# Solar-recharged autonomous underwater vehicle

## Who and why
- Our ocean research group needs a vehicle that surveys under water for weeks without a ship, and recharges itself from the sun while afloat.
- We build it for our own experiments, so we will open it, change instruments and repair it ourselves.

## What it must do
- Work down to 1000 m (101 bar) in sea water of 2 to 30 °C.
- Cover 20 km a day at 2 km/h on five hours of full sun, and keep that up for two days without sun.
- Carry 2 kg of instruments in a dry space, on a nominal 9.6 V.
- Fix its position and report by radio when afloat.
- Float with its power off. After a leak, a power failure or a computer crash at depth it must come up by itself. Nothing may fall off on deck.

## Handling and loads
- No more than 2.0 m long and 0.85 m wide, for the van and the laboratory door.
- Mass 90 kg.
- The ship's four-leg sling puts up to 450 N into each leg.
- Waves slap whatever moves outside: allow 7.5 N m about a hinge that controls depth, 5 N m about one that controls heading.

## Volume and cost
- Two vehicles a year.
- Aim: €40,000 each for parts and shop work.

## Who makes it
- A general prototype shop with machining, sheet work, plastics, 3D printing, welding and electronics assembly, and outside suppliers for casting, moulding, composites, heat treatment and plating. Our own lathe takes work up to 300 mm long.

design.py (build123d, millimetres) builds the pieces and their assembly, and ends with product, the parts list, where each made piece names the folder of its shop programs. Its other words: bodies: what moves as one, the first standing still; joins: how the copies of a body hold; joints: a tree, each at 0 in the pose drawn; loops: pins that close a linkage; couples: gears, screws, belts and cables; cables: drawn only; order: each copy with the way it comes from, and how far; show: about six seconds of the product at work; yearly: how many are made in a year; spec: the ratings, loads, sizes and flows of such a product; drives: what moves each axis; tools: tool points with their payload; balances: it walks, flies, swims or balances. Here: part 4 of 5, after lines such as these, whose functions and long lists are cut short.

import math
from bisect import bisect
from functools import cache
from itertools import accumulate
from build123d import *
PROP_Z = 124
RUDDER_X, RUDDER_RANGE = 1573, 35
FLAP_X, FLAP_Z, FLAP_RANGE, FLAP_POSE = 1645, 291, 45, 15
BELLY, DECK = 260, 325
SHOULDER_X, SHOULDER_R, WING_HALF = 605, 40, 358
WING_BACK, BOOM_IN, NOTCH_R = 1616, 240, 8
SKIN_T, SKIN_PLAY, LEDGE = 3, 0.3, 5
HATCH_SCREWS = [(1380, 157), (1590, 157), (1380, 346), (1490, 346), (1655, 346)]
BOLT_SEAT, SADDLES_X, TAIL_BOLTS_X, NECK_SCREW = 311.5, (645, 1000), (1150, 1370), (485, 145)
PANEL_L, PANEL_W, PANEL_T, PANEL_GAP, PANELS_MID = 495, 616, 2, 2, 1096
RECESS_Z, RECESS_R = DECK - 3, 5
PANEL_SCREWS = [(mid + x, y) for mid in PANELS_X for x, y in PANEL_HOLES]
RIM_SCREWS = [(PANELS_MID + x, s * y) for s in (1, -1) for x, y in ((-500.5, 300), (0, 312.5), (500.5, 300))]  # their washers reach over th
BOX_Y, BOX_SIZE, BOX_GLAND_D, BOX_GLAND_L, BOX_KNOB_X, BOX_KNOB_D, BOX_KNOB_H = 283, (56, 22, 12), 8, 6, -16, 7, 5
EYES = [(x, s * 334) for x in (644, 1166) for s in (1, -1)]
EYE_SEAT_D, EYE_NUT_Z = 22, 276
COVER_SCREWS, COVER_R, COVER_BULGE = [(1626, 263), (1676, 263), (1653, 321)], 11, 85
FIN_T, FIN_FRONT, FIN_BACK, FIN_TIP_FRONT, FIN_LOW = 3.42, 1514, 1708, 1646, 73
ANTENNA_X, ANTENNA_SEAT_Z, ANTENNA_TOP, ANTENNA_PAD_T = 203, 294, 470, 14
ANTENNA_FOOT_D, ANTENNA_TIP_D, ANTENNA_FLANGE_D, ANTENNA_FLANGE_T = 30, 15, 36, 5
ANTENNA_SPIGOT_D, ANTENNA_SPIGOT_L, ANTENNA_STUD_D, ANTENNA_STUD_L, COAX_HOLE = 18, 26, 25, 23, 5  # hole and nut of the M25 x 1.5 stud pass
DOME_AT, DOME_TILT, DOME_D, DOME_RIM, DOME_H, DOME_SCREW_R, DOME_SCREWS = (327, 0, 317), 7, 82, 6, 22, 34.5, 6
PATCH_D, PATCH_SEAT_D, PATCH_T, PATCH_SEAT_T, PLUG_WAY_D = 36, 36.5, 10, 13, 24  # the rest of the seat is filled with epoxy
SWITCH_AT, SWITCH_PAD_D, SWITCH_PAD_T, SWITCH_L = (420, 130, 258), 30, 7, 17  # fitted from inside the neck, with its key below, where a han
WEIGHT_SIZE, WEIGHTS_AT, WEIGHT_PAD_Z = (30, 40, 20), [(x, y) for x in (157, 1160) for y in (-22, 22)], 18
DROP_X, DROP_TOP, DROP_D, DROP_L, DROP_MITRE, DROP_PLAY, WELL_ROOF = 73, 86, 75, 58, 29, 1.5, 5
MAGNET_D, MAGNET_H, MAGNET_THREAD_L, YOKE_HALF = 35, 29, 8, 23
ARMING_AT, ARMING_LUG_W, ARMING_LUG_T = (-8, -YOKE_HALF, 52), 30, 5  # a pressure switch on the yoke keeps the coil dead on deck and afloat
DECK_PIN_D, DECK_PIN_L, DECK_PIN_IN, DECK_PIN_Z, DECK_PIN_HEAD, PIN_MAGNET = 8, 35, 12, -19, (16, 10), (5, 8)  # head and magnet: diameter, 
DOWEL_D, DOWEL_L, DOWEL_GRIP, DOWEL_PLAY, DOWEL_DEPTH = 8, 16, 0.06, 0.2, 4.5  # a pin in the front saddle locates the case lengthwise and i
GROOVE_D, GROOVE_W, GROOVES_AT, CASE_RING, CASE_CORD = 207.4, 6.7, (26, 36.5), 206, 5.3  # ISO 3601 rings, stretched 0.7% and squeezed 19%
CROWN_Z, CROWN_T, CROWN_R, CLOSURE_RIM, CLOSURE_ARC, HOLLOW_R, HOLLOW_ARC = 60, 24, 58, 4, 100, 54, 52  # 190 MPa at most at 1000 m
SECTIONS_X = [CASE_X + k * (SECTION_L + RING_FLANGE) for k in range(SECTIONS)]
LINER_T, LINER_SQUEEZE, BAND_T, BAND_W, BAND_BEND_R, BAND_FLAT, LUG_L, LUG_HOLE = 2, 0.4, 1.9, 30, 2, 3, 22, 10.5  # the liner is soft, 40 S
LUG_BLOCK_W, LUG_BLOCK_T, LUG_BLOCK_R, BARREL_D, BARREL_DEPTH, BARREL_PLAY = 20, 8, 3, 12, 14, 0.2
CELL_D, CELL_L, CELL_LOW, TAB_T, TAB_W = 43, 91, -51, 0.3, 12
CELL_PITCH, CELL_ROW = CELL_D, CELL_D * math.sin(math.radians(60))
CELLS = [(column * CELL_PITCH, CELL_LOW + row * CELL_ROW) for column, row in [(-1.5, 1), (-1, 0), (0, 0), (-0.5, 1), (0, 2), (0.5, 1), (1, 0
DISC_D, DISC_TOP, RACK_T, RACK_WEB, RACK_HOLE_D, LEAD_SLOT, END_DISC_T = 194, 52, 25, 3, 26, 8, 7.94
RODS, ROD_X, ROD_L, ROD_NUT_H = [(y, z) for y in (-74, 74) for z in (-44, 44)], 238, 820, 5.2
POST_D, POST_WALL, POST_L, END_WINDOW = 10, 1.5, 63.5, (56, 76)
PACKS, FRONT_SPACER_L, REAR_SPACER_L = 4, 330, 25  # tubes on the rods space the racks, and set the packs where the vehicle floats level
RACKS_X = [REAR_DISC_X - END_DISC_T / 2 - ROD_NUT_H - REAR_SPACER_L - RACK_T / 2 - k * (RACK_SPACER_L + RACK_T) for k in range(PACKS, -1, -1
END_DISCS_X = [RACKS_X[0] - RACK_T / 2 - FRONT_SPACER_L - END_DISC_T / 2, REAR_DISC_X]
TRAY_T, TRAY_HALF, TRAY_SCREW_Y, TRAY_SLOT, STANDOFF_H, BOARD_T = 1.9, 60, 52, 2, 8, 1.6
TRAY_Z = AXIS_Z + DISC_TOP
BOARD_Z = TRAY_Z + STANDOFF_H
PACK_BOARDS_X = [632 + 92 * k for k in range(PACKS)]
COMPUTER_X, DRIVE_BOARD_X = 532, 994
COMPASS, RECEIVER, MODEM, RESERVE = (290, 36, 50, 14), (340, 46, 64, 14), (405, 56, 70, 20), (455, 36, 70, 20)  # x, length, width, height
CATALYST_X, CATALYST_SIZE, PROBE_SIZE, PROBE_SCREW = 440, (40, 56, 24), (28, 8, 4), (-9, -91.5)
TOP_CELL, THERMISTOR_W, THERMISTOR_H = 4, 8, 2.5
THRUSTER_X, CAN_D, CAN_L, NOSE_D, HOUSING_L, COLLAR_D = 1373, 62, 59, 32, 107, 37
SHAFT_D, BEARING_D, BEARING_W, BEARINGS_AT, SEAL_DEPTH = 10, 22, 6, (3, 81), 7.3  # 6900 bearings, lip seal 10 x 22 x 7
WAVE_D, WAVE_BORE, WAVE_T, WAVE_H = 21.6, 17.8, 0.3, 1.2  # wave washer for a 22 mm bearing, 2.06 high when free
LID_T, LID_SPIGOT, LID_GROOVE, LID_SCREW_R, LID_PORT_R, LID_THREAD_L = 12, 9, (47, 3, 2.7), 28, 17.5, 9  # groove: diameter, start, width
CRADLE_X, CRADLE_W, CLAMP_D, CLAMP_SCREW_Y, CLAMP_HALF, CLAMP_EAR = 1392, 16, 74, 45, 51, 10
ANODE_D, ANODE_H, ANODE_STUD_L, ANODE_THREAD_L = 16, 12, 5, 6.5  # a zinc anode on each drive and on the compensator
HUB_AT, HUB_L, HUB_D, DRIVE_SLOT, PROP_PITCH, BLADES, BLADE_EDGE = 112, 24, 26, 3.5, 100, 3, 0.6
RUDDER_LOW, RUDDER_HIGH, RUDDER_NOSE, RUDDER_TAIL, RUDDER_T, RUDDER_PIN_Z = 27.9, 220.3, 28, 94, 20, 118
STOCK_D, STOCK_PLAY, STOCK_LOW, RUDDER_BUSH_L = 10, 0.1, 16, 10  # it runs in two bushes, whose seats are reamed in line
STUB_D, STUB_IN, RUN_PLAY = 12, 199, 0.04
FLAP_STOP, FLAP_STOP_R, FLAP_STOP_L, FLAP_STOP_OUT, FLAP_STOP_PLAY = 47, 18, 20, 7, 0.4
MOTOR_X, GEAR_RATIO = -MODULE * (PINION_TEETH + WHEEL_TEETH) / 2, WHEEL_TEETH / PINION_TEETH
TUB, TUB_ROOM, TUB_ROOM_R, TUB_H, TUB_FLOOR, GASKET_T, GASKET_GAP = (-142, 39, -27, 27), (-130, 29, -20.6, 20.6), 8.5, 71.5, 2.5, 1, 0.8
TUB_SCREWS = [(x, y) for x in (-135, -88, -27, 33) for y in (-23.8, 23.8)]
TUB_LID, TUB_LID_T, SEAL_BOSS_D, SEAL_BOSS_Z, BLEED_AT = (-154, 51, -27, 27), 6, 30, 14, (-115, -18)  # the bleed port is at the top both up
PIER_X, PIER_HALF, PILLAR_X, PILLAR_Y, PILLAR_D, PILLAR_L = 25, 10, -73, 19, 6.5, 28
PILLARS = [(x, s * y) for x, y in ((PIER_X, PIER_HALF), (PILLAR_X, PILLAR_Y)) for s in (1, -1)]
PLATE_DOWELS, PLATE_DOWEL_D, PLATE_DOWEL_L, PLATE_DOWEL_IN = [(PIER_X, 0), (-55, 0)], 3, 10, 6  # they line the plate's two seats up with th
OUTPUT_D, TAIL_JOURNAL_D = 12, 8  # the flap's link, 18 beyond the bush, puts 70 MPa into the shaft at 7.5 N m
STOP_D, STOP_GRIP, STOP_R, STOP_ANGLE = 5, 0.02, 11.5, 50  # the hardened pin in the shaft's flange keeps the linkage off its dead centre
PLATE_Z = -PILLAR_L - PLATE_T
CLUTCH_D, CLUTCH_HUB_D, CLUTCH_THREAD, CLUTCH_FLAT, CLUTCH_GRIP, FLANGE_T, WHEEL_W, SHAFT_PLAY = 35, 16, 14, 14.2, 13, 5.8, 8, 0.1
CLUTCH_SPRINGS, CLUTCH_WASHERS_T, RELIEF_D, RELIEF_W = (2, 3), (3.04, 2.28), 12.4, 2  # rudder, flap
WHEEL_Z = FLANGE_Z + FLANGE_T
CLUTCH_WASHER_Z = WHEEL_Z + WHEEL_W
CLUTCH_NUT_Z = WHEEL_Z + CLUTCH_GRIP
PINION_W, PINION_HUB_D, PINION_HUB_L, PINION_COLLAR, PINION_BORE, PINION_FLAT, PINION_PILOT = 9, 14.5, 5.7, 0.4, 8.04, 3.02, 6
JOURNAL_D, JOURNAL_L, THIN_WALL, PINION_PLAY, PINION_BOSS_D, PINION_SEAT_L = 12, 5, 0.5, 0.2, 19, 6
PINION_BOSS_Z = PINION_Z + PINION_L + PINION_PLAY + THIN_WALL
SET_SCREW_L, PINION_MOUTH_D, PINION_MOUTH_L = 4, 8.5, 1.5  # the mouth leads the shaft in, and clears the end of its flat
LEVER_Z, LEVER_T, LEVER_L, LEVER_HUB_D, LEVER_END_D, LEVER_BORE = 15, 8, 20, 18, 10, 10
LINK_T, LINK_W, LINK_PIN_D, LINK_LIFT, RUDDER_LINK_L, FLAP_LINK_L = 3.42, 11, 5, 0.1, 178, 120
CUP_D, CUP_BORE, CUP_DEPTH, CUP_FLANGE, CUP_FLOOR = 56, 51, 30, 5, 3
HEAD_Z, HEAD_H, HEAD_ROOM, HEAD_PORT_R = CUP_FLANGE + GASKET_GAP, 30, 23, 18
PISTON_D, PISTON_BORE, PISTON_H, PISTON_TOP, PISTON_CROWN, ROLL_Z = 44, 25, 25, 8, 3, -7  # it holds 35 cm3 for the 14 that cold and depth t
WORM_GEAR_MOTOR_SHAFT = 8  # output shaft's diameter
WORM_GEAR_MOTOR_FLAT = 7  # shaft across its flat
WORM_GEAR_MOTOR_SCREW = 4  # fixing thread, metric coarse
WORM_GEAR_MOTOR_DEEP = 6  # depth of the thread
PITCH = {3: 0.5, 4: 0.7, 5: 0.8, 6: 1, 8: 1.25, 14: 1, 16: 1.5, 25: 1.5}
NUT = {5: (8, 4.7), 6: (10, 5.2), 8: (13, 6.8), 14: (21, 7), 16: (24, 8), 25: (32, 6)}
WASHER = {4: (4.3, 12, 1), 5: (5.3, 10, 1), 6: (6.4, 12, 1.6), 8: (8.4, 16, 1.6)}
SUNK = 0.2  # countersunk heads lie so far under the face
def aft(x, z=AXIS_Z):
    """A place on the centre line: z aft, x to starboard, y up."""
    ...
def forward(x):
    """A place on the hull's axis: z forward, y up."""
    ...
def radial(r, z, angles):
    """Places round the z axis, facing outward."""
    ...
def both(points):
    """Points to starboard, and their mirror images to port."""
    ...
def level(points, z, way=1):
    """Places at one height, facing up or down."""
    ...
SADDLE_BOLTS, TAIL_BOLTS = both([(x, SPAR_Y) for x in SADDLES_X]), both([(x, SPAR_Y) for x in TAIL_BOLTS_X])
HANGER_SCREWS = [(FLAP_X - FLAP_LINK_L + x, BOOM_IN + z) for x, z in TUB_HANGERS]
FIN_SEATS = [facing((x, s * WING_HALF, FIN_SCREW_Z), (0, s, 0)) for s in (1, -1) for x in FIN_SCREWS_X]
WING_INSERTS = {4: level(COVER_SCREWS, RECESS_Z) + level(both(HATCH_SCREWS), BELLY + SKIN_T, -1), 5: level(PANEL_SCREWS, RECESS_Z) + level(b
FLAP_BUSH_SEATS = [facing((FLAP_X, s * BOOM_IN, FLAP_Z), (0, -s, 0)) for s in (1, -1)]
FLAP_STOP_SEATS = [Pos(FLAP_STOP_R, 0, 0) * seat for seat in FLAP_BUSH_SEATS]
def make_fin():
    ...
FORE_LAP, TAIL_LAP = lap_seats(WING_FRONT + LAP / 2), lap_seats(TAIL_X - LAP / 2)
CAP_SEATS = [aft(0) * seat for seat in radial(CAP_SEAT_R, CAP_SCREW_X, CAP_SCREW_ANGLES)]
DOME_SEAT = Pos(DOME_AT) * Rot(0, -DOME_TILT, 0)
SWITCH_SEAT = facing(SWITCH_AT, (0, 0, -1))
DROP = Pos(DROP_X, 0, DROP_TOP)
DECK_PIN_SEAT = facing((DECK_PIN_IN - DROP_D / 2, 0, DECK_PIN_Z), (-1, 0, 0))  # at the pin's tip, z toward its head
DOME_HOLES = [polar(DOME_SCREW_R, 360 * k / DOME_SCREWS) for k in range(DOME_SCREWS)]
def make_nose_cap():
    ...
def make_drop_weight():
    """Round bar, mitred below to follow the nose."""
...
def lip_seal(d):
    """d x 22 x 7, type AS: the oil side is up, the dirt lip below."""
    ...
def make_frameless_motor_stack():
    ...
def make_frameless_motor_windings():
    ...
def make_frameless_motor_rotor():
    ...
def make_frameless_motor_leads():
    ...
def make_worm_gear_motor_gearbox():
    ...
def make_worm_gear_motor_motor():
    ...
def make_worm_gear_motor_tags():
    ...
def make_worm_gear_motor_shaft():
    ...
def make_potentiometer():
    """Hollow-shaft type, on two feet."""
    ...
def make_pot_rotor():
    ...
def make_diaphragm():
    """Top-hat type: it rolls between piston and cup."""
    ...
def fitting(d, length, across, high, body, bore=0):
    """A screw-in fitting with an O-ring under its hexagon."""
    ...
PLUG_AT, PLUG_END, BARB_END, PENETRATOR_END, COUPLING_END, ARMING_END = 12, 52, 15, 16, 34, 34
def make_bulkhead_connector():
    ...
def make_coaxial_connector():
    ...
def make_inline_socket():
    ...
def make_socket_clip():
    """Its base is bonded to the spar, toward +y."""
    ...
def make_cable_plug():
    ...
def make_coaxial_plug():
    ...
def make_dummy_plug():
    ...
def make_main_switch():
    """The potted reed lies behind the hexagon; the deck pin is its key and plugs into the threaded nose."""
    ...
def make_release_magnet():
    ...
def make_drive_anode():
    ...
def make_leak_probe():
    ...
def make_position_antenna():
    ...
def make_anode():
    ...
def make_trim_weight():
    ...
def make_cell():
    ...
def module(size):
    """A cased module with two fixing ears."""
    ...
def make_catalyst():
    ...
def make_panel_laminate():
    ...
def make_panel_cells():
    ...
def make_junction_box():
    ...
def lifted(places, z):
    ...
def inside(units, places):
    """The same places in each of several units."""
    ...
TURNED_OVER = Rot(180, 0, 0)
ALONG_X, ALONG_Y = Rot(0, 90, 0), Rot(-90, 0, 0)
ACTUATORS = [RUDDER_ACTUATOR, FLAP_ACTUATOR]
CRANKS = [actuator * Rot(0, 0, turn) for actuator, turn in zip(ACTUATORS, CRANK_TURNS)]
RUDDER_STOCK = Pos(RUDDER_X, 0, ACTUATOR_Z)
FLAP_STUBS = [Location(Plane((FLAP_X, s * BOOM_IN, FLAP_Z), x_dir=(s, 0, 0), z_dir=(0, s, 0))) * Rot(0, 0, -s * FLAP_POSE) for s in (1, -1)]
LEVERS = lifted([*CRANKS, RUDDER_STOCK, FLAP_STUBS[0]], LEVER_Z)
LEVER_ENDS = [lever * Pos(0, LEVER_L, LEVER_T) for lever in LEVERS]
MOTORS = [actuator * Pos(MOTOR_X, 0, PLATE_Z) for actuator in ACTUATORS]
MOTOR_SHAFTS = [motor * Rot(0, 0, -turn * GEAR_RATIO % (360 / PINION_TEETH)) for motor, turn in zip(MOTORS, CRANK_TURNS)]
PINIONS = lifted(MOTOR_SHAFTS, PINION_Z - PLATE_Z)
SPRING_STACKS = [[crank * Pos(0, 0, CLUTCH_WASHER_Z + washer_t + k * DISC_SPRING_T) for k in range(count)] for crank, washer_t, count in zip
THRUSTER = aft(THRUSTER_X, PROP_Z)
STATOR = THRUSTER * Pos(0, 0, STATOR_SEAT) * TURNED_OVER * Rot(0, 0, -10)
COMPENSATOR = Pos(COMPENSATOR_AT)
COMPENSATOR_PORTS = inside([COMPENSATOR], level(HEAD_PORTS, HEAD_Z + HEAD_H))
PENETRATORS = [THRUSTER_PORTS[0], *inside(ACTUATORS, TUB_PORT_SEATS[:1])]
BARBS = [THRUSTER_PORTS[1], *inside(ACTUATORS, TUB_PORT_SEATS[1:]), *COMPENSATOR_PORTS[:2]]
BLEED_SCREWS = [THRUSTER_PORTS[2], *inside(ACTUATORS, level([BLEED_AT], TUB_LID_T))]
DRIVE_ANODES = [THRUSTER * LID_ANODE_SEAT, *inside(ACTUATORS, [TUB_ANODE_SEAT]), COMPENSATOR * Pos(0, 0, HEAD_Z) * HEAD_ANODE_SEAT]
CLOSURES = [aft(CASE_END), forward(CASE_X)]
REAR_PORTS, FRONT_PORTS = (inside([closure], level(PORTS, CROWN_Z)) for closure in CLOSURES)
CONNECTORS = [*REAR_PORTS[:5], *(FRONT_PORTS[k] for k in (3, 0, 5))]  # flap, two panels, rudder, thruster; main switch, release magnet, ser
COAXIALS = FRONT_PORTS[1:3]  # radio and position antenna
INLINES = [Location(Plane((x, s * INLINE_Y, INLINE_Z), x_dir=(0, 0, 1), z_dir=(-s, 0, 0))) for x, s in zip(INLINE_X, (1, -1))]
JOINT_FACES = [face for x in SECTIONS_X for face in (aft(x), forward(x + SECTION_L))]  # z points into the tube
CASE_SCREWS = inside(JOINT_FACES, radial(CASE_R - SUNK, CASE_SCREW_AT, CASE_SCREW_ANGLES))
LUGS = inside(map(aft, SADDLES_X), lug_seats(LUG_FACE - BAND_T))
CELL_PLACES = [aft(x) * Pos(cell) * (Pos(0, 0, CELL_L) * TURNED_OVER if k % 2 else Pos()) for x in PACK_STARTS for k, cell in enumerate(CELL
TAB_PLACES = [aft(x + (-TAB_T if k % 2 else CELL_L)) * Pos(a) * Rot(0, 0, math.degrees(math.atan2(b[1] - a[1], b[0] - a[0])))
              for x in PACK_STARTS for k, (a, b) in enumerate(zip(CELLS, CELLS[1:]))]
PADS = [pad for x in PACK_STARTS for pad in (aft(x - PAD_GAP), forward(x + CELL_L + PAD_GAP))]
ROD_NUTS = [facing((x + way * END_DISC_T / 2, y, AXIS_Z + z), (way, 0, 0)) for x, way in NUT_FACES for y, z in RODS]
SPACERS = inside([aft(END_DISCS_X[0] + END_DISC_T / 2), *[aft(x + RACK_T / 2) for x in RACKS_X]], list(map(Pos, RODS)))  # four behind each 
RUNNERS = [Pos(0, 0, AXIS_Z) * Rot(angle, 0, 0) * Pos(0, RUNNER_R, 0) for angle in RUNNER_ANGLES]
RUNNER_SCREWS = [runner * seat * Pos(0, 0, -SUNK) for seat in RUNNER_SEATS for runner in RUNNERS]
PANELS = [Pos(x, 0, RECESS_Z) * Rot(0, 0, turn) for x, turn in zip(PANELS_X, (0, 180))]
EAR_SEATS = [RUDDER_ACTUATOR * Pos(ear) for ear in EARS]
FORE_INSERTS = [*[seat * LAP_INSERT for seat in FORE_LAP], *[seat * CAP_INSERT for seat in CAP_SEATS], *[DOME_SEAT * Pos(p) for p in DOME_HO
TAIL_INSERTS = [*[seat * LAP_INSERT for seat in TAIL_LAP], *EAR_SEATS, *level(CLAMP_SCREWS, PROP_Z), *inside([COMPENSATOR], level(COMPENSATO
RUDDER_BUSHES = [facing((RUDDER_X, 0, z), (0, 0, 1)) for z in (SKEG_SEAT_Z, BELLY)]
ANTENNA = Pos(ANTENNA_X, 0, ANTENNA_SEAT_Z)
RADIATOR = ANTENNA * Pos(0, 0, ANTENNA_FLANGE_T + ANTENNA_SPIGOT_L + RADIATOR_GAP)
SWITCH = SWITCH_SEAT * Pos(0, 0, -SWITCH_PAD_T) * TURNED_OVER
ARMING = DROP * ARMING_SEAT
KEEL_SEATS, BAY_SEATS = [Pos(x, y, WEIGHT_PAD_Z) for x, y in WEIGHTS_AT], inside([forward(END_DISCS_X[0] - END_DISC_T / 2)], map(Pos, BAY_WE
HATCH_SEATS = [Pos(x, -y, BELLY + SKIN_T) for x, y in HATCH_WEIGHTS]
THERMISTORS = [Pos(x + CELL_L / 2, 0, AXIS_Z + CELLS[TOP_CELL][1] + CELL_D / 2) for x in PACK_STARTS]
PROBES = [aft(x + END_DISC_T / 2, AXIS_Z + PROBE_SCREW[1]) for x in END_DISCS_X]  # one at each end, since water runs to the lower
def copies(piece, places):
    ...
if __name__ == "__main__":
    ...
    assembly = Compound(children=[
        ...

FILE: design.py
        *copies(make_fin(), [Pos(0, y, 0) * Rot(90, 0, 0) for y in (WING_HALF + FIN_T, -WING_HALF)]),  # Fin
        *copies(make_panel_laminate(), PANELS),  # Panel laminate
        *copies(make_panel_cells(), lifted(PANELS, PANEL_T)),  # Panel cells
        *copies(make_junction_box(), inside(PANELS, [Pos(0, BOX_Y, PANEL_T)])),  # Junction box
        *copies(washer(5), level(PANEL_SCREWS, RECESS_Z + PANEL_T)),  # Panel washer
        *copies(cap_screw(5, 12), level(PANEL_SCREWS, RECESS_Z + PANEL_T + WASHER[5][2])),  # Panel screw
        *copies(washer(4), level(RIM_SCREWS, DECK)),  # Rim washer
        *copies(button_screw(4, 6), level(RIM_SCREWS, DECK + WASHER[4][2])),  # Rim screw
        *copies(make_inline_socket(), INLINES),  # Inline socket
        *copies(make_socket_clip(), lifted(INLINES, -1)),  # Socket clip
        *copies(make_eye_bolt(), [Pos(x, y, RECESS_Z) for x, y in EYES]),  # Eye bolt
        *copies(washer(8), level(EYES, EYE_NUT_Z, -1)),  # Eye washer
        *copies(make_lock_nut(), level(EYES, EYE_NUT_Z - WASHER[8][2], -1)),  # Eye nut
        *copies(button_screw(6, 16), lifted(FIN_SEATS, FIN_T)),  # Fin screw
        *copies(sunk_screw(4, 12), level(COVER_SCREWS, DECK - SUNK)),  # Cover screw

        *copies(button_screw(4, 12), level(both(HATCH_SCREWS), BELLY, -1)),  # Hatch screw
        *copies(insert(4), WING_INSERTS[4]),  # Wing insert M4
        *copies(insert(5), WING_INSERTS[5]),  # Wing insert M5
        *copies(insert(6), FIN_SEATS),  # Wing insert M6

        aft(0) * make_nose_cap(),  # Nose cap-1
        Pos() * make_fore_fairing(),  # Fore fairing-1
        Pos() * make_mid_fairing(),  # Mid fairing-1
        Pos() * make_tail_fairing(),  # Tail fairing-1
        *copies(insert(4), FORE_INSERTS),  # Fore insert
        *copies(insert(4), TAIL_INSERTS),  # Tail insert M4
        *copies(insert(6), level(TAIL_BOLTS, BELLY)),  # Tail insert M6
        *copies(insert(5), level(WEIGHTS_AT, WEIGHT_PAD_Z)),  # Keel insert
        *copies(sunk_screw(4, 16), lifted(CAP_SEATS, -SUNK)),  # Nose screw
        *copies(button_screw(4, 12), FORE_LAP + TAIL_LAP),  # Lap screw
        *copies(cap_screw(5, 16), level(both([NECK_SCREW]), BELLY - 6, -1)),  # Neck screw
        *copies(washer(6), level(TAIL_BOLTS, BOLT_SEAT)),  # Tail washer
        *copies(cap_screw(6, 65), level(TAIL_BOLTS, BOLT_SEAT + WASHER[6][2])),  # Tail bolt
        *copies(make_trim_weight(), KEEL_SEATS + BAY_SEATS + HATCH_SEATS),  # Trim weight
        *copies(cap_screw(5, 30), lifted(KEEL_SEATS + BAY_SEATS, WEIGHT_SIZE[2])),  # Weight screw
        *copies(button_screw(5, 30), inside(HATCH_SEATS, level([(0, 0)], -SKIN_T, -1))),  # Weight bolt
        *copies(nut(5), lifted(HATCH_SEATS, WEIGHT_SIZE[2])),  # Weight nut
        DROP * make_drop_weight(),  # Drop weight-1
        DROP * DECK_PIN_SEAT * make_deck_pin(),  # Deck pin-1
        DROP * DECK_PIN_SEAT * plain_rod(*PIN_MAGNET, 0.3),  # Pin magnet-1
        DROP * make_release_magnet(),  # Release magnet-1
        DROP * Pos(0, 0, MAGNET_H + WELL_ROOF) * cap_screw(5, 12),  # Magnet screw-1
        ARMING * fitting(16, SWITCH_L, 22, 8, [(10, 8), (10, ARMING_END - 2), (8, ARMING_END)]),  # Arming switch-1
        ANTENNA * make_antenna_base(),  # Antenna base-1
        ANTENNA * Pos(0, 0, ANTENNA_FLANGE_T) * make_antenna_radome(),  # Antenna radome-1
        RADIATOR * make_radiator(),  # Radiator-1
        ANTENNA * Pos(0, 0, -ANTENNA_PAD_T) * TURNED_OVER * nut(ANTENNA_STUD_D),  # Antenna nut-1
        SWITCH * make_main_switch(),  # Main switch-1
        *copies(nut(16), [SWITCH_SEAT, ARMING * Pos(0, 0, -ARMING_LUG_T) * TURNED_OVER]),  # Switch nut
        DOME_SEAT * make_position_dome(),  # Position dome-1
        DOME_SEAT * Pos(0, 0, PATCH_SEAT_T - PATCH_T) * make_position_antenna(),  # Position antenna-1
        *copies(button_screw(4, 16), inside([DOME_SEAT], level(DOME_HOLES, DOME_RIM))),  # Dome screw

        *copies(make_case_section(), map(aft, SECTIONS_X)),  # Case section
        *copies(make_coupling_ring(), map(aft, SECTIONS_X[1:])),  # Coupling ring
        *copies(make_closure(), CLOSURES),  # Closure
        *copies(o_ring(GROOVE_D, CASE_CORD), inside(JOINT_FACES, [Pos(0, 0, z + GROOVE_W / 2) for z in GROOVES_AT])),  # Case O-ring
        *copies(sunk_screw(5, 12), CASE_SCREWS),  # Case screw
        *copies(make_bulkhead_connector(), CONNECTORS),  # Bulkhead connector
        *copies(make_cable_plug(), CONNECTORS[:-1] + INLINES),  # Cable plug
        CONNECTORS[-1] * make_dummy_plug(),  # Dummy plug-1
        *copies(make_coaxial_connector(), COAXIALS),  # Coaxial connector
        *copies(make_coaxial_plug(), COAXIALS),  # Coaxial plug
        REAR_PORTS[5] * fitting(16, CROWN_T, 22, 8, [(9, 8), (9, 22), (7, 24)]),  # Depth sensor-1
        FRONT_PORTS[4] * fitting(16, CROWN_T, 22, 8, [(9, 8), (9, 18), (7, 20)]),  # Relief valve-1
        *copies(make_anode(), lifted(CLOSURES, CROWN_Z)),  # Anode
        *copies(cap_screw(6, 25), lifted(CLOSURES, CROWN_Z + 16)),  # Anode screw
        *copies(make_saddle(), map(aft, SADDLES_X)),  # Saddle
        Pos(SADDLES_X[0], 0, BELLY - DOWEL_L) * plain_rod(DOWEL_D, DOWEL_L, 0.8),  # Case dowel-1
        *copies(make_band(), map(aft, SADDLES_X)),  # Band
        *copies(make_band_liner(), map(aft, SADDLES_X)),  # Band liner
        *copies(make_lug_block(), LUGS),  # Lug block
        *copies(make_barrel_nut(), lifted(LUGS, BARREL_PLAY / 2 - BAND_T - BARREL_DEPTH)),  # Barrel nut
        *copies(cap_screw(6, 30), lifted(LUGS, LUG_BLOCK_T)),  # Band screw
        *copies(washer(8), level(SADDLE_BOLTS, BOLT_SEAT)),  # Saddle washer
        *copies(cap_screw(8, 70), level(SADDLE_BOLTS, BOLT_SEAT + WASHER[8][2])),  # Saddle bolt

        *copies(make_end_disc(), map(aft, END_DISCS_X)),  # End disc
        *copies(make_cell_rack(), map(aft, RACKS_X)),  # Cell rack
        *copies(make_chassis_post(), inside(CLOSURES[:1], level(POSTS, CROWN_Z - CROWN_T, -1))),  # Chassis post
        *copies(cap_screw(6, 80), inside(CLOSURES[:1], level(POSTS, CROWN_Z - CROWN_T - POST_L - END_DISC_T, -1))),  # Post screw
        *copies(make_threaded_rod(), inside([forward(ROD_X)], map(Pos, RODS))),  # Chassis rod
        *copies(nut(6), ROD_NUTS),  # Rod nut
        *copies(make_front_spacer(), SPACERS[:4]),  # Front spacer
        *copies(make_rack_spacer(), SPACERS[4:-4]),  # Rack spacer
        *copies(make_rear_spacer(), SPACERS[-4:]),  # Rear spacer
        *copies(make_chassis_runner(), RUNNERS),  # Chassis runner
        *copies(sunk_screw(4, 20), RUNNER_SCREWS),  # Runner screw
        *copies(make_cell(), CELL_PLACES),  # Cell
        *copies(make_cell_link(), TAB_PLACES),  # Cell link
        *copies(make_cell_pad(), PADS),  # Cell pad
        *copies(make_thermistor(), THERMISTORS),  # Thermistor
        Pos(0, 0, TRAY_Z) * make_board_deck(),  # Board deck-1
        *copies(button_screw(4, 10), level(TRAY_SCREWS, TRAY_Z + TRAY_T)),  # Deck screw
        *copies(make_standoff(), level(STANDOFFS, TRAY_Z)),  # Standoff
        Pos(COMPUTER_X, 0, BOARD_Z) * make_computer_board(),  # Computer board-1
        *copies(make_pack_board(), [Pos(x, 0, BOARD_Z) for x in PACK_BOARDS_X]),  # Pack board
        Pos(DRIVE_BOARD_X, 0, BOARD_Z) * make_drive_board(),  # Drive board-1
        *copies(cap_screw(3, 8), level(STANDOFFS, BOARD_Z + BOARD_T)),  # Board screw
        Pos(COMPASS[0], 0, TRAY_Z + TRAY_T) * module(COMPASS),  # Compass-1
        Pos(RECEIVER[0], 0, TRAY_Z + TRAY_T) * module(RECEIVER),  # Position receiver-1
        Pos(MODEM[0], 0, TRAY_Z + TRAY_T) * module(MODEM),  # Radio modem-1
        Pos(RESERVE[0], 0, TRAY_Z + TRAY_T) * module(RESERVE),  # Reserve battery-1
        *copies(make_clinch_nut(), level(MODULE_SCREWS, TRAY_Z, -1)),  # Module nut
        *copies(cap_screw(3, 8), level(MODULE_SCREWS, TRAY_Z + TRAY_T + 3)),  # Module screw
        Pos(CATALYST_X, 0, TRAY_Z) * make_catalyst(),  # Catalyst-1
        *copies(make_leak_probe(), PROBES),  # Leak probe
        *copies(cap_screw(3, 12), inside(PROBES, [Pos(PROBE_SCREW[0], 0, PROBE_SIZE[2])])),  # Probe screw

        THRUSTER * make_thruster_housing(),  # Thruster housing-1
        THRUSTER * make_thruster_lid(),  # Thruster lid-1
        THRUSTER * Pos(0, 0, LID_GROOVE[1] + LID_GROOVE[2] / 2) * o_ring(LID_GROOVE[0], 2),  # Thruster O-ring-1
        *copies(cap_screw(3, 20), inside([THRUSTER], level(LID_SCREWS, -LID_T, -1))),  # Thruster screw
        STATOR * make_frameless_motor_stack(),  # Stator-1
        STATOR * make_frameless_motor_windings(),  # Windings-1
        STATOR * make_frameless_motor_leads(),  # Hall board-1
        STATOR * make_frameless_motor_rotor(),  # Rotor-1
        THRUSTER * make_propeller_shaft(),  # Propeller shaft-1
        *copies(make_bearing_inner_ring(), [THRUSTER * Pos(0, 0, z) for z in BEARINGS_AT]),  # Bearing inner ring
        *copies(make_bearing_outer_ring(), [THRUSTER * Pos(0, 0, z) for z in BEARINGS_AT]),  # Bearing outer ring
        THRUSTER * Pos(0, 0, FLOAT_END - WAVE_H) * make_wave_washer(),  # Wave washer-1
        THRUSTER * Pos(0, 0, HOUSING_L - 1) * TURNED_OVER * lip_seal(SHAFT_D),  # Lip seal-1
        aft(CRADLE_X, PROP_Z) * make_thruster_clamp(),  # Thruster clamp-1
        aft(CRADLE_X, PROP_Z) * PINCH_SEAT * cap_screw(4, 25),  # Pinch screw-1
        *copies(cap_screw(4, 18), level(CLAMP_SCREWS, PROP_Z + CLAMP_EAR)),  # Clamp screw
        THRUSTER * Pos(0, 0, HUB_AT) * make_propeller(),  # Propeller-1
        THRUSTER * Pos(0, 0, PROP_PIN_Z) * ALONG_X * spring_pin(16),  # Propeller pin-1
        THRUSTER * Pos(0, 0, HUB_AT + HUB_L) * washer(6),  # Propeller washer-1
        THRUSTER * Pos(0, 0, HUB_AT + HUB_L + WASHER[6][2]) * make_dome_nut(),  # Propeller nut-1

        *copies(make_actuator_tub(), ACTUATORS),  # Actuator tub
        *copies(make_actuator_lid(), ACTUATORS),  # Actuator lid
        *copies(make_actuator_gasket(), lifted(ACTUATORS, -(GASKET_T + GASKET_GAP) / 2)),  # Actuator gasket
        *copies(cap_screw(3, 12), inside(ACTUATORS, level(TUB_SCREWS, TUB_LID_T))),  # Tub screw
        *copies(make_motor_plate(), lifted(ACTUATORS, PLATE_Z)),  # Motor plate
        *copies(cap_screw(3, 12), inside(ACTUATORS, level(PILLARS, PLATE_Z, -1))),  # Plate screw
        *copies(plain_rod(PLATE_DOWEL_D, PLATE_DOWEL_L, 0.3), inside(ACTUATORS, level(PLATE_DOWELS, PLATE_DOWEL_IN - PILLAR_L, -1))),  # Plate dowel
        *copies(lip_seal(OUTPUT_D), inside(ACTUATORS, [Pos(0, 0, SEAL_BOSS_Z - SEAL_DEPTH + 7) * TURNED_OVER])),  # Actuator lip seal
        *copies(flanged_bush(OUTPUT_D, 7, 20), inside(ACTUATORS, [TURNED_OVER])),  # Lid bush
        *copies(flanged_bush(TAIL_JOURNAL_D, 7.5, 15), lifted(ACTUATORS, -PILLAR_L)),  # Plate bush
        *copies(flanged_bush(JOURNAL_D, JOURNAL_L, 17, THIN_WALL), inside(ACTUATORS, [Pos(MOTOR_X, 0, -PILLAR_L), Pos(MOTOR_X, 0, PINION_BOSS_Z) * TURNED_OVER])),  # Pinion bush
        MOTORS[0] * make_worm_gear_motor_gearbox(),  # Rudder gearbox-1
        MOTORS[0] * make_worm_gear_motor_motor(),  # Rudder motor-1
        MOTORS[0] * make_worm_gear_motor_tags(),  # Rudder motor tags-1
        MOTOR_SHAFTS[0] * make_worm_gear_motor_shaft(),  # Rudder motor shaft-1
        MOTORS[1] * make_worm_gear_motor_gearbox(),  # Flap gearbox-1
        MOTORS[1] * make_worm_gear_motor_motor(),  # Flap motor-1
        MOTORS[1] * make_worm_gear_motor_tags(),  # Flap motor tags-1
        MOTOR_SHAFTS[1] * make_worm_gear_motor_shaft(),  # Flap motor shaft-1
        *copies(cap_screw(4, 12), inside(ACTUATORS, level(MOTOR_SCREWS, -PILLAR_L))),  # Motor screw
        *copies(make_pinion(), PINIONS),  # Pinion
        *copies(make_set_screw(), inside(PINIONS, radial(WORM_GEAR_MOTOR_FLAT - WORM_GEAR_MOTOR_SHAFT / 2 + SET_SCREW_L, PINION_HUB_L / 2, [0]))),  # Pinion screw
        *copies(make_gear_wheel(), lifted(CRANKS, WHEEL_Z)),  # Gear wheel
        *copies(make_output_shaft(), CRANKS),  # Output shaft
        CRANKS[0] * Pos(0, 0, CLUTCH_WASHER_Z) * make_rudder_clutch_washer(),  # Rudder clutch washer-1
        CRANKS[1] * Pos(0, 0, CLUTCH_WASHER_Z) * make_flap_clutch_washer(),  # Flap clutch washer-1
        *copies(clutch_spring(0), SPRING_STACKS[0]),  # Rudder clutch spring
        *copies(clutch_spring(1), SPRING_STACKS[1]),  # Flap clutch spring
        *copies(nut(CLUTCH_THREAD), lifted(CRANKS, CLUTCH_NUT_Z)),  # Clutch nut
        *copies(plain_rod(STOP_D, 10, 0.4), inside(CRANKS, [Pos(STOP_R, 0, WHEEL_Z - 0.3) * TURNED_OVER])),  # Stop pin
        *copies(make_potentiometer(), ACTUATORS),  # Potentiometer
        *copies(make_pot_rotor(), CRANKS),  # Potentiometer rotor
        *copies(cap_screw(3, 8), inside(ACTUATORS, level(POT_SCREWS, PLATE_Z - 3, -1))),  # Potentiometer screw
        *copies(cap_screw(4, 12), lifted(EAR_SEATS, TUB_LID_T)),  # Ear screw
        *copies(sunk_screw(4, 12), level(HANGER_SCREWS, RECESS_Z - SUNK)),  # Hanger screw
        *copies(make_lever(), LEVERS),  # Lever
        *copies(spring_pin(LEVER_HUB_D), inside(LEVERS, [Pos(0, 0, LEVER_T / 2) * ALONG_X])),  # Lever pin
        *copies(make_shoulder_screw(), LEVER_ENDS),  # Link screw
        LEVER_ENDS[0] * Pos(0, 0, LINK_LIFT) * make_rudder_link(),  # Rudder link-1
        LEVER_ENDS[1] * Pos(0, 0, LINK_LIFT) * Rot(0, 0, FLAP_POSE) * make_flap_link(),  # Flap link-1

        Pos(RUDDER_X, 0, RUDDER_LOW) * make_rudder(),  # Rudder-1
        RUDDER_STOCK * make_rudder_stock(),  # Rudder stock-1
        Pos(RUDDER_X, 0, RUDDER_PIN_Z) * ALONG_Y * spring_pin(20),  # Rudder pin-1
        *copies(flanged_bush(STOCK_D, RUDDER_BUSH_L, 18), RUDDER_BUSHES),  # Rudder bush
        FLAP_STUBS[0] * Pos(0, 0, -BOOM_IN) * make_flap(),  # Flap-1
        *copies(make_flap_stub(), FLAP_STUBS),  # Flap stub
        *copies(spring_pin(40), inside(FLAP_STUBS, [Pos(0, 0, STUB_PIN_Z) * ALONG_Y])),  # Flap pin
        *copies(flanged_bush(STUB_D, 15, 20), FLAP_BUSH_SEATS),  # Flap bush
        *copies(plain_rod(DOWEL_D, FLAP_STOP_L, 0.8), lifted(FLAP_STOP_SEATS, FLAP_STOP_OUT - FLAP_STOP_L)),  # Flap stop

        COMPENSATOR * make_compensator_cup(),  # Compensator cup-1
        COMPENSATOR * Pos(0, 0, CUP_FLOOR - CUP_DEPTH) * make_compensator_spring(),  # Compensator spring-1
        COMPENSATOR * Pos(0, 0, PISTON_TOP - PISTON_H) * make_compensator_piston(),  # Compensator piston-1
        COMPENSATOR * make_diaphragm(),  # Diaphragm-1
        COMPENSATOR * Pos(0, 0, HEAD_Z) * make_compensator_head(),  # Compensator head-1
        *copies(cap_screw(4, 45), inside([COMPENSATOR], level(COMPENSATOR_HOLES, HEAD_Z + HEAD_H))),  # Compensator screw
        *copies(fitting(8, 8, 12, 5, [(5, 5), (5, PENETRATOR_END)], 5), PENETRATORS),  # Penetrator
        *copies(fitting(5, 5, 8, 4, [(4, 4), (4, BARB_END - 1), (3.2, BARB_END)], 2.5), BARBS),  # Hose barb
        *copies(fitting(5, 5, 8, 3, [(2.5, 3.3)]), BLEED_SCREWS),  # Bleed screw
        COMPENSATOR_PORTS[2] * fitting(5, 5, 8, 4, [(3.5, 4), (3.5, 9), (5.5, 9), (5.5, 23), (4, 24), (4, COUPLING_END - 1), (3.2, COUPLING_END)], 2.5),  # Hose coupling-1
        COMPENSATOR_PORTS[3] * fitting(5, 5, 8, 4, [(3.5, 4), (3.5, 10), (2.5, 11), (2.5, 18)]),  # Oil filler-1
        COMPENSATOR_PORTS[4] * fitting(5, 5, 8, 4, [(4, 4), (4, 15), (3, 16)]),  # Oil relief valve-1
        *copies(make_drive_anode(), DRIVE_ANODES),  # Drive anode
    ])


# ---------------------------------------------------------------- product

def named(piece, *numbers):
    return [f"{piece}-{n}" for n in numbers]


def first(piece, count, start=1):
    return named(piece, *range(start, start + count))


def point(place, z=0):
    return [round(v, 3) for v in (place * Pos(0, 0, z)).position]


def way(place, sign=1):
    return [round(sign * v, 6) for v in place.z_axis.direction]


def made(material, finish, *names, **more):
    return {name: {"folder": name.lower().replace(" ", "_"), "material": material, "finish": finish, **more} for name in names}


def bought(item, *names, **more):
    return {name: {"bought": item, **more} for name in names}


def stainless(item, *names, finish="stainless steel"):
    return bought(item, *names, material="stainless steel 316", finish=finish)


def thread(male, d, z0, z1, x=0, y=0):
    return {"male": male, "d": d, "pitch": PITCH[d], "from": [x, y, z0], "to": [x, y, z1]}


def put(names, towards, travel):
    return {"put": [names] if isinstance(names, str) else names, "from": list(towards), "travel": travel}


def put_along(names, places, travel, sign=1):
    """Each copy comes in along its own z; those that come the same way share a step."""
    steps = {}
    for name, place in zip(names, places):
        steps.setdefault(tuple(way(place, sign)), []).append(name)
    return [put(group, towards, travel) for towards, group in steps.items()]


def group(name, start, *steps):
    return {"group": name, "steps": [{"put": [start] if isinstance(start, str) else start}, *steps]}


ABOVE, BELOW, ASTERN, AHEAD, STARBOARD, PORT = (0, 0, 1), (0, 0, -1), (1, 0, 0), (-1, 0, 0), (0, 1, 0), (0, -1, 0)
YELLOW, ORANGE, ANODISED = "#f6d818 paint", "#f2461a paint", "dark grey anodised aluminium"
SOLAR = "solar panel 30 W 17 V, 616 x 495, frameless laminate on stainless backing"
BLDC = "frameless torque motor 50 x 8, bore 26, 0.25 N m, Hall sensors"
WORM = "brushless worm gear motor with built-in driver, 12 V 10 rpm, 3.5 N m, 58 x 40, shaft 8 mm"
POT = "hollow-shaft potentiometer 10k, conductive plastic, 4 mm D bore"
PORT_THREAD = thread(True, 16, 0, -CROWN_T)
PLUG_THREADS = [thread(False, 16, PLUG_AT, 24)]
CORES = [*first("Nose core", 2), *first("Long core", 4), *first("Mid core", 2), *first("Rear core", 2), *first("Stern core", 2), "Drive core-1"]

PIECES = {
    **made("ABS", YELLOW, "Wing", "Wing skin", "Hatch", "Lever cover"),
    **made("foam", "#e9dfc0 plastic", "Nose core", "Long core", "Mid core", "Rear core", "Stern core", "Centre core", "Drive core", "Neck core", grade="syntactic, 0.39 kg/l, for 1000 m"),
    **made("aluminium 5052-H32", YELLOW, "Fin"),
    **made("PA12", YELLOW, "Fore fairing", "Mid fairing", "Tail fairing"),
    **made("PA12", ORANGE, "Nose cap", "Antenna radome", "Flap", "Rudder", "Propeller"),
    **made("PVC", "white plastic", "Position dome"),
    **made("stainless steel 316", "stainless steel", "Antenna base", "Deck pin", "Band", "Lug block", "Rudder stock", "Flap stub", "Lever", "Rudder clutch washer", "Flap clutch washer"),
    **made("stainless steel 316", "chrome", "Propeller shaft", "Output shaft"),
    **made("case-hardening steel 16MnCr5", "steel", "Pinion"), **made("alloy steel 42CrMo4", "steel", "Gear wheel"), **made("mild steel S235", "zinc steel", "Drop weight"),
    **made("stainless steel 304", "stainless steel", "Compensator spring"),
    **made("brass C360", "brass", "Radiator"),
    **made("phosphor bronze", "bronze", "Rudder link", "Flap link"),
    **made("copper", "tin", "Cell link"),
    **made("aluminium 6061-T6", ANODISED, "Case section", "Coupling ring", "Closure", "Thruster housing", "Thruster lid", "Actuator tub", "Actuator lid", "Compensator head"),
    **made("aluminium 6061-T6", "aluminium", "Chassis post", "Front spacer", "Rack spacer", "Rear spacer", "End disc", "Motor plate"),
    **made("phenolic laminate", "#7a4a26 plastic", "Chassis runner"),
    **made("aluminium 5052-H32", "aluminium", "Board deck"),
    **made("acetal (POM)", "white plastic", "Compensator piston"), **made("ABS", "white plastic", "Cell rack"), **made("foam", "black rubber", "Cell pad"),
    **made("acetal (POM)", "black plastic", "Saddle", "Thruster clamp", "Compensator cup"),
    **made("rubber NBR", "black rubber", "Actuator gasket"), **made("rubber CR", "black rubber", "Band liner"),
    **made("FR4", "green", "Pack board", "Computer board", "Drive board"),

    **bought(SOLAR, "Panel laminate", material="laminate", finish="#e8eaee plastic", grams=1250),
    **bought(SOLAR, "Panel cells", material="silicon", finish="#4f63b8 plastic", grams=220),
    **bought(SOLAR, "Junction box", material="polyurethane", finish="black plastic", grams=30),
    **bought("nickel-cadmium cell 1.2 V 10 Ah, 43 x 91, with solder tags", "Cell", material="nickel steel", finish="#3f7f5a plastic", grams=400),
    **bought(BLDC, "Stator", material="laminated silicon steel", finish="steel", grams=39.6),
    **bought(BLDC, "Windings", material="copper, potted", finish="copper", grams=43),

    **bought(BLDC, "Hall board", material="copper wire in ptfe, glass-epoxy board", finish="green", grams=1.94),
    **bought(BLDC, "Rotor", material="steel ring with neodymium magnets", finish="nickel", grams=32.5),
    **{f"{axis} {part}": {"bought": WORM, **facts} for axis in ("Rudder", "Flap") for part, facts in {
        "gearbox": {"material": "zinc alloy", "finish": "zinc alloy", "grams": 230, "threads": [thread(False, WORM_GEAR_MOTOR_SCREW, 0, -WORM_GEAR_MOTOR_DEEP, x - MOTOR_X, y) for x, y in MOTOR_SCREWS]},
        "motor": {"material": "nickel steel", "finish": "nickel", "grams": 160}, "motor tags": {"material": "PA6", "finish": "white plastic", "grams": 0.3},
        "motor shaft": {"material": "steel", "finish": "steel", "grams": 18.7}}.items()},
    **bought(POT, "Potentiometer", material="PBT", finish="blue plastic", grams=4), **bought(POT, "Potentiometer rotor", material="PBT", finish="white plastic", grams=0.5),
    **bought("BEARING 6900", "Bearing inner ring", "Bearing outer ring"),
    **bought("wave spring washer for a bearing of 22 mm, 21.6 x 17.8 x 0.3, 30 N", "Wave washer", material="spring steel", finish="bright steel", grams=0.277, flexible=True),
    **bought("rotary shaft seal 10 x 22 x 7, type AS, nbr", "Lip seal", material="rubber", finish="black rubber", grams=4.6),
    **bought("rotary shaft seal 12 x 22 x 7, type AS, nbr", "Actuator lip seal", material="rubber", finish="black rubber", grams=4.1),
    **{name: {"bought": f"flanged plain bush {size}, plastic", "material": "filled pa6 with solid lubricant", "finish": "white plastic", "grams": grams} for name, size, grams in (
        ("Lid bush", "12 x 14 x 7, flange 20", 0.7), ("Plate bush", "8 x 10 x 7.5, flange 15", 0.45), ("Pinion bush", "12 x 13 x 5, flange 17", 0.2),
        ("Rudder bush", "10 x 12 x 10, flange 18", 0.7), ("Flap bush", "12 x 14 x 15, flange 20", 1.1))},
    **bought(f"ORING {CASE_RING}x{CASE_CORD}", "Case O-ring", material="rubber NBR"), **bought(f"ORING {LID_GROOVE[0]}x2", "Thruster O-ring", material="rubber NBR"),
    **bought("rolling diaphragm 51 x 44, fabric-reinforced NBR", "Diaphragm", material="rubber NBR", finish="black rubber", grams=6),
    **bought("subsea bulkhead connector M16 x 1.5, keyed, 1000 m, 10 A", "Bulkhead connector", material="stainless steel 316", finish="stainless steel", grams=65,
             threads=[PORT_THREAD, thread(True, 16, PLUG_AT, 24)]),
    **bought("subsea coaxial bulkhead connector M16 x 1.5, 50 ohm to 3 GHz, 1000 m", "Coaxial connector", material="stainless steel 316", finish="stainless steel", grams=65,
             threads=[PORT_THREAD, thread(True, 16, PLUG_AT, 24)]),
    **bought("subsea coaxial plug with locking sleeve, 50 ohm to 3 GHz, 1000 m", "Coaxial plug", material="polyurethane", finish="black plastic", grams=20, threads=PLUG_THREADS),
    **bought("subsea inline socket, keyed, 1000 m, 10 A", "Inline socket", material="polyurethane", finish="black plastic", grams=20, threads=[thread(True, 16, PLUG_AT, 24)]),
    **bought("cable clip 15 mm, nylon, with base for bonding", "Socket clip", material="PA6", finish="black plastic", grams=2),
    **bought("subsea cable plug with locking sleeve, keyed, 1000 m, 10 A", "Cable plug", material="polyurethane", finish="black plastic", grams=20, threads=PLUG_THREADS),
    **bought("subsea dummy plug with locking sleeve, 1000 m", "Dummy plug", material="polyurethane", finish="black plastic", grams=12, threads=PLUG_THREADS),
    **{name: {"bought": item, "material": "stainless steel 316", "finish": "stainless steel", "grams": 80, "threads": [PORT_THREAD]} for name, item in (
        ("Depth sensor", "pressure sensor 0 to 120 bar, 0.05%, 5 V, output 0.5 to 4.5 V, M16 x 1.5"), ("Relief valve", "relief valve and vacuum port, opens outward at 0.3 bar, M16 x 1.5"))},
    **bought("potted reed switch with lead and a socket that holds a magnet pin of 8 mm, 1000 m, 1 A, panel mount M16 x 1.5", "Main switch", material="polyurethane", finish="red plastic", grams=15,
             threads=[thread(True, 16, 0, -SWITCH_L)]),
    **bought("potted pressure switch with leads, closes at 0.3 bar, bears 1000 m, 1 A, panel mount M16 x 1.5", "Arming switch", material="stainless steel 316", finish="stainless steel", grams=70,
             threads=[thread(True, 16, 0, -SWITCH_L)]),
    **bought("primary lithium battery 12 V 1.5 Ah, 4 x CR123A, potted, with protection and thermistor (PTC), lead and keyed plug", "Reserve battery", material="ABS", finish="black plastic", grams=85),
    **bought("potted cable penetrator M8 with O-ring, cable 5 mm", "Penetrator", material="stainless steel 316", finish="stainless steel", grams=10, threads=[thread(True, 8, 0, -8)]),
    **bought("hose barb fitting M5 with O-ring and union nut, hose 6 x 4, stainless", "Hose barb", material="stainless steel 316", finish="stainless steel", grams=3, threads=[thread(True, 5, 0, -5)]),
    **bought("hexagon screw plug M5 with O-ring, stainless", "Bleed screw", material="stainless steel 316", finish="stainless steel", grams=2, threads=[thread(True, 5, 0, -5)]),
    **{name: {"bought": item, "material": "stainless steel 316", "finish": "stainless steel", "grams": grams, "threads": [thread(True, 5, 0, -5)]} for name, item, grams in (
        ("Hose coupling", "miniature quick coupling M5, shuts on both sides, hose 6 x 4, stainless", 14), ("Oil filler", "miniature coupling nipple M5 with shut-off valve, stainless", 5),
        ("Oil relief valve", "miniature relief valve M5, opens outward at 0.45 bar, stainless", 6))},
    **bought("zinc disc anode 36 x 16", "Anode", material="zinc", finish="zinc", grams=108),
    **bought("zinc anode 16 x 12 with M4 stud", "Drive anode", material="zinc", finish="zinc", grams=17, threads=[thread(True, 4, 0, -ANODE_STUD_L)]),
    **bought("permanent holding magnet with release coil, 35 x 29, 160 N, 9 V 4 W, potted for 1000 m, with lead", "Release magnet", material="nickel steel", finish="nickel", grams=200,
             threads=[thread(False, 5, MAGNET_H, MAGNET_H - MAGNET_THREAD_L)]),
    **bought("neodymium rod magnet 5 x 8, plastic-coated", "Pin magnet", material="neodymium magnet", finish="black plastic", grams=1.2),
    **bought("disc spring DIN 2093 C, 31.5 x 16.3 x 0.8, 1.85 high when free, 687 N at 1.06", "Rudder clutch spring", "Flap clutch spring", material="spring steel 51CrV4",
             finish="phosphated, dark grey", grams=3.6),
    **bought("gland lock nut M25 x 1.5, nylon", "Antenna nut", material="PA6", finish="black plastic", grams=3, threads=[thread(False, ANTENNA_STUD_D, 0, NUT[ANTENNA_STUD_D][1])]),
    **bought("large washer ISO 7093 M4, stainless A4", "Rim washer", material="stainless steel 316", finish="stainless steel", grams=0.8),
    **bought("lead trim weight 40 x 30 x 20, coated", "Trim weight", material="lead", finish="dark grey paint", grams=262),
    **bought("GPS patch antenna 36 x 10, active, 5 V", "Position antenna", material="ceramic", finish="#c8b48c plastic", grams=25),
    **bought("compass module with tilt sensor, 5 V 0.1 W", "Compass", material="plastic", finish="blue plastic", grams=40),
    **bought("GPS receiver module, 5 V 0.5 W", "Position receiver", material="aluminium", finish="aluminium", grams=60),
    **bought("UHF radio modem, 9.6 V, 2 W", "Radio modem", material="aluminium", finish="black paint", grams=130),
    **bought("hydrogen catalyst and desiccant cartridge, self-adhesive", "Catalyst", material="ABS", finish="grey plastic", grams=45),
    **bought("NTC thermistor 10k on a self-adhesive pad, with lead", "Thermistor", material="polyimide", finish="#b8742a plastic", grams=0.3),
    **bought("leak probe, two electrodes in a sponge, 5 V", "Leak probe", material="plastic", finish="red plastic", grams=1),
    **bought("lifting eye bolt M8 x 58, 140 kg, stainless A4", "Eye bolt", material="stainless steel 316", finish="white paint", grams=64, threads=[thread(True, 8, -20, -58)]),
    **bought("shoulder screw 5 x 3.6, M4, stainless A4", "Link screw", material="stainless steel 316", finish="stainless steel", grams=3, threads=[thread(True, 4, 0, -7)]),
    **bought("barrel nut M6, 12 x 30, stainless A4", "Barrel nut", material="stainless steel 316", finish="stainless steel", grams=24, threads=[thread(False, 6, BARREL_D / 2, -BARREL_D / 2)]),
    **{name: {"bought": f"slotted spring pin ISO 8752 3 x {length}, stainless", "material": "stainless spring steel 301", "finish": "stainless steel", "grams": length / 30, "flexible": True}
       for name, length in (("Propeller pin", 16), ("Lever pin", LEVER_HUB_D), ("Rudder pin", 20), ("Flap pin", 40))},
    **bought("hardened dowel pin 5 m6 x 10, steel, ISO 8734", "Stop pin", material="hardened steel, 60 HRC", finish="ground steel", grams=1.54),
    **stainless("ISO2338 8x16", "Case dowel"), **stainless("ISO2338 8x20", "Flap stop"), **stainless("ISO2338 3x10", "Plate dowel"),
    **bought("CLINCH M3", "Module nut"), **bought("ISO4026 M3x4", "Pinion screw"), **bought(f"STANDOFF M3x{STANDOFF_H}", "Standoff"),
    **stainless("INSERT M4x8", "Wing insert M4", "Fore insert", "Tail insert M4"), **stainless("INSERT M5x10", "Wing insert M5", "Keel insert"), **stainless("INSERT M6x12", "Wing insert M6", "Tail insert M6"),
    **stainless("ISO4762 M3x8", "Board screw", "Module screw", "Potentiometer screw"),
    **stainless("ISO4762 M3x12", "Probe screw", "Tub screw", "Plate screw"), **stainless("ISO4762 M3x20", "Thruster screw"), **stainless("ISO4762 M4x12", "Motor screw", "Ear screw"),
    **stainless("ISO4762 M4x18", "Clamp screw"), **stainless("ISO4762 M4x25", "Pinch screw"), **stainless("ISO4762 M4x45", "Compensator screw"),
    **stainless("ISO4762 M5x12", "Panel screw", finish="blackened stainless steel"), **stainless("ISO4762 M5x16", "Neck screw"), **stainless("ISO4762 M5x30", "Weight screw"),
    **stainless("ISO4762 M5x12", "Magnet screw"), **stainless("ISO7380 M5x30", "Weight bolt"), **stainless("ISO4032 M5", "Weight nut"),
    **stainless("ISO4762 M6x30", "Band screw"), **stainless("ISO4762 M6x25", "Anode screw"), **stainless("ISO4762 M6x65", "Tail bolt"), **stainless("ISO4762 M6x80", "Post screw"),
    **stainless("ISO4762 M8x70", "Saddle bolt"),
    **stainless("ISO7380 M4x6", "Rim screw"), **stainless("ISO7380 M4x10", "Deck screw"), **stainless("ISO7380 M4x12", "Hatch screw", "Lap screw"), **stainless("ISO7380 M6x16", "Fin screw"),
    **stainless("ISO7380 M4x16", "Dome screw", finish="blackened stainless steel"),
    **stainless("ISO10642 M4x12", "Cover screw", "Hanger screw"), **stainless("ISO10642 M4x16", "Nose screw"), **stainless("ISO10642 M4x20", "Runner screw"),
    **stainless("ISO10642 M5x12", "Case screw"),
    **stainless("ISO7089 M5", "Panel washer", finish="blackened stainless steel"), **stainless("ISO7089 M6", "Propeller washer", "Tail washer"),
    **stainless("ISO7089 M8", "Eye washer", "Saddle washer"),
    **stainless("ISO4032 M6", "Rod nut"), **stainless("ISO7040 M8", "Eye nut"), **stainless("ISO4035 M14x1", "Clutch nut"), **stainless("ISO4035 M16x1.5", "Switch nut"),
    **stainless("DIN1587 M6", "Propeller nut"),
    **stainless(f"ROD M6x{ROD_L}", "Chassis rod"),
}

STEERING = [(1, "Rudder"), (2, "Flap")]  # the number of each axis's copies
CLUTCHES = {title: [f"{title} clutch washer-1", *first(f"{title} clutch spring", CLUTCH_SPRINGS[n - 1])] for n, title in STEERING}
BODIES = {
    "hull": [],
    "propeller": ["Propeller-1", "Propeller shaft-1", "Rotor-1", *first("Bearing inner ring", 2), "Propeller pin-1", "Propeller washer-1", "Propeller nut-1"],
    "rudder": ["Rudder-1", "Rudder stock-1", "Rudder pin-1", "Lever-3", "Lever pin-3", "Link screw-3"],
    "flap": ["Flap-1", *first("Flap stub", 2), *first("Flap pin", 2), "Lever-4", "Lever pin-4", "Link screw-4"],
}
FLAP_DOWN, FLAP_LEVEL, FLAP_UP = (angle - FLAP_POSE for angle in (-FLAP_RANGE, 0, FLAP_RANGE))
JOINTS = [
    {"name": "propeller", "type": "hinge", "on": "hull", "moves": "propeller", "at": point(THRUSTER, HUB_AT), "axis": [-1, 0, 0]},  # right-handed: ahead is clockwise, seen from astern
    {"name": "rudder", "type": "hinge", "on": "hull", "moves": "rudder", "at": [RUDDER_X, 0, PROP_Z], "axis": [0, 0, 1], "range": [-RUDDER_RANGE, RUDDER_RANGE]},
    {"name": "flap", "type": "hinge", "on": "hull", "moves": "flap", "at": [FLAP_X, 0, FLAP_Z], "axis": [0, -1, 0], "range": [FLAP_DOWN, FLAP_UP]},
]
LOOPS, COUPLES = [], []
for n, title in STEERING:
    axis, along = title.lower(), way(ACTUATORS[n - 1])
    BODIES[f"{axis} link"] = [f"{title} link-1"]
    BODIES[f"{axis} crank"] = [*[f"{piece}-{n}" for piece in ("Output shaft", "Gear wheel", "Clutch nut", "Stop pin", "Potentiometer rotor", "Lever", "Lever pin", "Link screw")], *CLUTCHES[title]]
    BODIES[f"{axis} motor"] = [f"{title} motor shaft-1", f"Pinion-{n}", f"Pinion screw-{n}"]
    JOINTS += [{"name": f"{axis} link", "type": "hinge", "on": axis, "moves": f"{axis} link", "at": point(LEVER_ENDS[n + 1], LINK_T / 2), "axis": along},
               {"name": f"{axis} crank", "type": "hinge", "on": "hull", "moves": f"{axis} crank", "at": point(ACTUATORS[n - 1]), "axis": along},
               {"name": f"{axis} motor", "type": "hinge", "on": "hull", "moves": f"{axis} motor", "at": point(MOTORS[n - 1]), "axis": along}]
    LOOPS.append({"between": [f"{axis} link", f"{axis} crank"], "at": point(LEVER_ENDS[n - 1], LINK_T / 2), "axis": along})
    COUPLES.append({"follows": f"{axis} motor", "drive": f"{axis} crank", "ratio": -GEAR_RATIO, "between": [f"Pinion-{n}", f"Gear wheel-{n}"]})


def joined(how, names, to):
    return [[name, to, how] for name in names]


# The screws of the drives and linkages and the propeller's nut are set with threadlocker, which is not listed
# Countersinks, screw seats and threads are masked from the anodising, so the screws bond every section, ring and lid to the anodes of its housing
JOINS = [
    *joined("glue", [*CORES, "Neck core-1", "Wing skin-1", *first("Socket clip", 2)], "Wing-1"), ["Centre core-1", "Wing skin-1", "glue"],
    *[[f"Socket clip-{n}", f"Inline socket-{n}", "clamp"] for n in (1, 2)],
    ["Drop weight-1", "Release magnet-1", "magnet"], ["Case dowel-1", "Saddle-1", "press"],
    ["Pin magnet-1", "Deck pin-1", "glue"], ["Pin magnet-1", "Drop weight-1", "magnet"],
    # the bushes are pressed in; the knurled inserts are melted in
    *joined("press", [*first("Wing insert M4", len(WING_INSERTS[4])), *first("Wing insert M5", len(WING_INSERTS[5])), *first("Wing insert M6", len(FIN_SEATS)), *first("Flap bush", 2),
                      *first("Flap stop", 2)], "Wing-1"),
    *joined("press", [*first("Fore insert", len(FORE_INSERTS)), *first("Keel insert", 2)], "Fore fairing-1"),
    *joined("press", [*first("Tail insert M4", len(TAIL_INSERTS)), *first("Tail insert M6", 4), *first("Keel insert", 2, 3), *first("Rudder bush", 2)], "Tail fairing-1"),
    *joined("glue", ["Antenna base-1", "Radiator-1"], "Antenna radome-1"), ["Position antenna-1", "Position dome-1", "glue"],  # potted in epoxy
    *joined("press", [*first("Standoff", len(STANDOFFS)), *first("Module nut", len(MODULE_SCREWS))], "Board deck-1"),  # self-clinching
    ["Catalyst-1", "Board deck-1", "glue"], *[[f"Thermistor-{pack + 1}", f"Cell-{8 * pack + TOP_CELL + 1}", "glue"] for pack in range(PACKS)],
    *[[f"{part}-{n}", f"Panel laminate-{n}", "glue"] for part in ("Panel cells", "Junction box") for n in (1, 2)],
    *[[f"Cell link-{7 * pack + k}", f"Cell-{8 * pack + k + end}", "solder"] for pack in range(PACKS) for k in range(1, 8) for end in (0, 1)],  # to the cells' tags, which are left off
    *[[f"Cell-{8 * pack + a + 1}", f"Cell-{8 * pack + b + 1}", "glue"] for pack in range(PACKS) for b in range(8) for a in range(b) if math.dist(CELLS[a], CELLS[b]) < CELL_PITCH + 1],
    *[[f"Band liner-{n}", other, "clamp"] for n in (1, 2) for other in (f"Case section-{n + 1}", f"Band-{n}")],
    ["Stator-1", "Thruster housing-1", "glue"], ["Rotor-1", "Propeller shaft-1", "glue"], ["Thruster clamp-1", "Thruster housing-1", "clamp"],
    *joined("press", [*first("Bearing inner ring", 2), "Propeller pin-1"], "Propeller shaft-1"),
    ["Lip seal-1", "Thruster housing-1", "press"],
    *[join for n in (1, 2) for join in (*joined("press", [f"Actuator lip seal-{n}", f"Lid bush-{n}", f"Pinion bush-{2 * n}", *first("Plate dowel", 2, 2 * n - 1)], f"Actuator lid-{n}"),
                                        *joined("press", [f"Plate bush-{n}", f"Pinion bush-{2 * n - 1}"], f"Motor plate-{n}"),
                                        [f"Stop pin-{n}", f"Output shaft-{n}", "press"], [f"Flap pin-{n}", f"Flap stub-{n}", "press"])],
    *[[f"Lever pin-{n}", f"Lever-{n}", "press"] for n in (1, 2, 3, 4)], ["Rudder pin-1", "Rudder stock-1", "press"],
]


def actuator_steps(n, title):
    place = CRANKS[n - 1]
    out, back, one = way(place), way(place, -1), lambda piece: f"{piece}-{n}"
    several = lambda piece, count: first(piece, count, count * (n - 1) + 1)
    return [
        group(f"{title} output", one("Output shaft"), put(one("Stop pin"), back, 10), *[put(name, out, 47) for name in (one("Gear wheel"), *CLUTCHES[title], one("Clutch nut"))]),
        group(f"{title} tub", one("Actuator tub"), put([f"{piece}-{n + 1}" for piece in ("Penetrator", "Hose barb", "Drive anode")], AHEAD, 15)),
        group(f"{title} gear motor", one("Motor plate"), put([one("Plate bush"), f"Pinion bush-{2 * n - 1}"], out, 10),
              put([f"{title} {part}-1" for part in ("gearbox", "motor", "motor tags", "motor shaft")], back, 20),
              put(several("Motor screw", 4), out, 15), put(one("Pinion"), out, 15), put(one("Pinion screw"), way(PINIONS[n - 1] * ALONG_X), 10)),
        group(f"{title} actuator", one("Actuator lid"), put(f"Actuator lip seal-{n}", out, 10), put([one("Lid bush"), f"Pinion bush-{2 * n}", *several("Plate dowel", 2)], back, 10),
              put(f"@{title} output", back, 55), put(f"@{title} gear motor", back, 30),
              put(several("Plate screw", 4), back, 50), put([one("Potentiometer"), one("Potentiometer rotor")], back, 15), put(several("Potentiometer screw", 2), back, 10),
              put(one("Actuator gasket"), back, 75), put(f"@{title} tub", back, 75),  # its lead is plugged in first, with the tub standing beside the lid
              put(several("Tub screw", len(TUB_SCREWS)), out, 15), put(f"Bleed screw-{n + 1}", out, 10), put(one("Lever"), out, 12), put(one("Lever pin"), way(place * ALONG_X), 20)),
    ]


def joint_screws(face):
    """The six screws of one joint of the case."""
    return put_along(first("Case screw", 6, 6 * face + 1), CASE_SCREWS[6 * face:6 * face + 6], 20)


def o_rings(face):
    return [{"put": [name], "in_place": "opened"} for name in first("Case O-ring", 2, 2 * face + 1)]  # stretched over the spigot


def inline_step(name, n, travel):
    """Down through the deck's window, across to the spar, and along the line of a panel's extension lead."""
    side = math.copysign(20, -INLINES[n - 1].position.Y)
    return {"put": [name], "path": [way(INLINES[n - 1], travel), [0, side, 0], [0, 0, 40]]}


def pack_steps(pack):
    cells, tabs = first("Cell", 8, 8 * pack + 1), first("Cell link", 7, 7 * pack + 1)
    return group(f"pack {pack + 1}", cells[0], *[put(cell, AHEAD, CELL_L + 5) for cell in cells[1:]], put(tabs[::2], ASTERN, 5), put(tabs[1::2], AHEAD, 5),
                 put(f"Thermistor-{pack + 1}", ABOVE, 5))
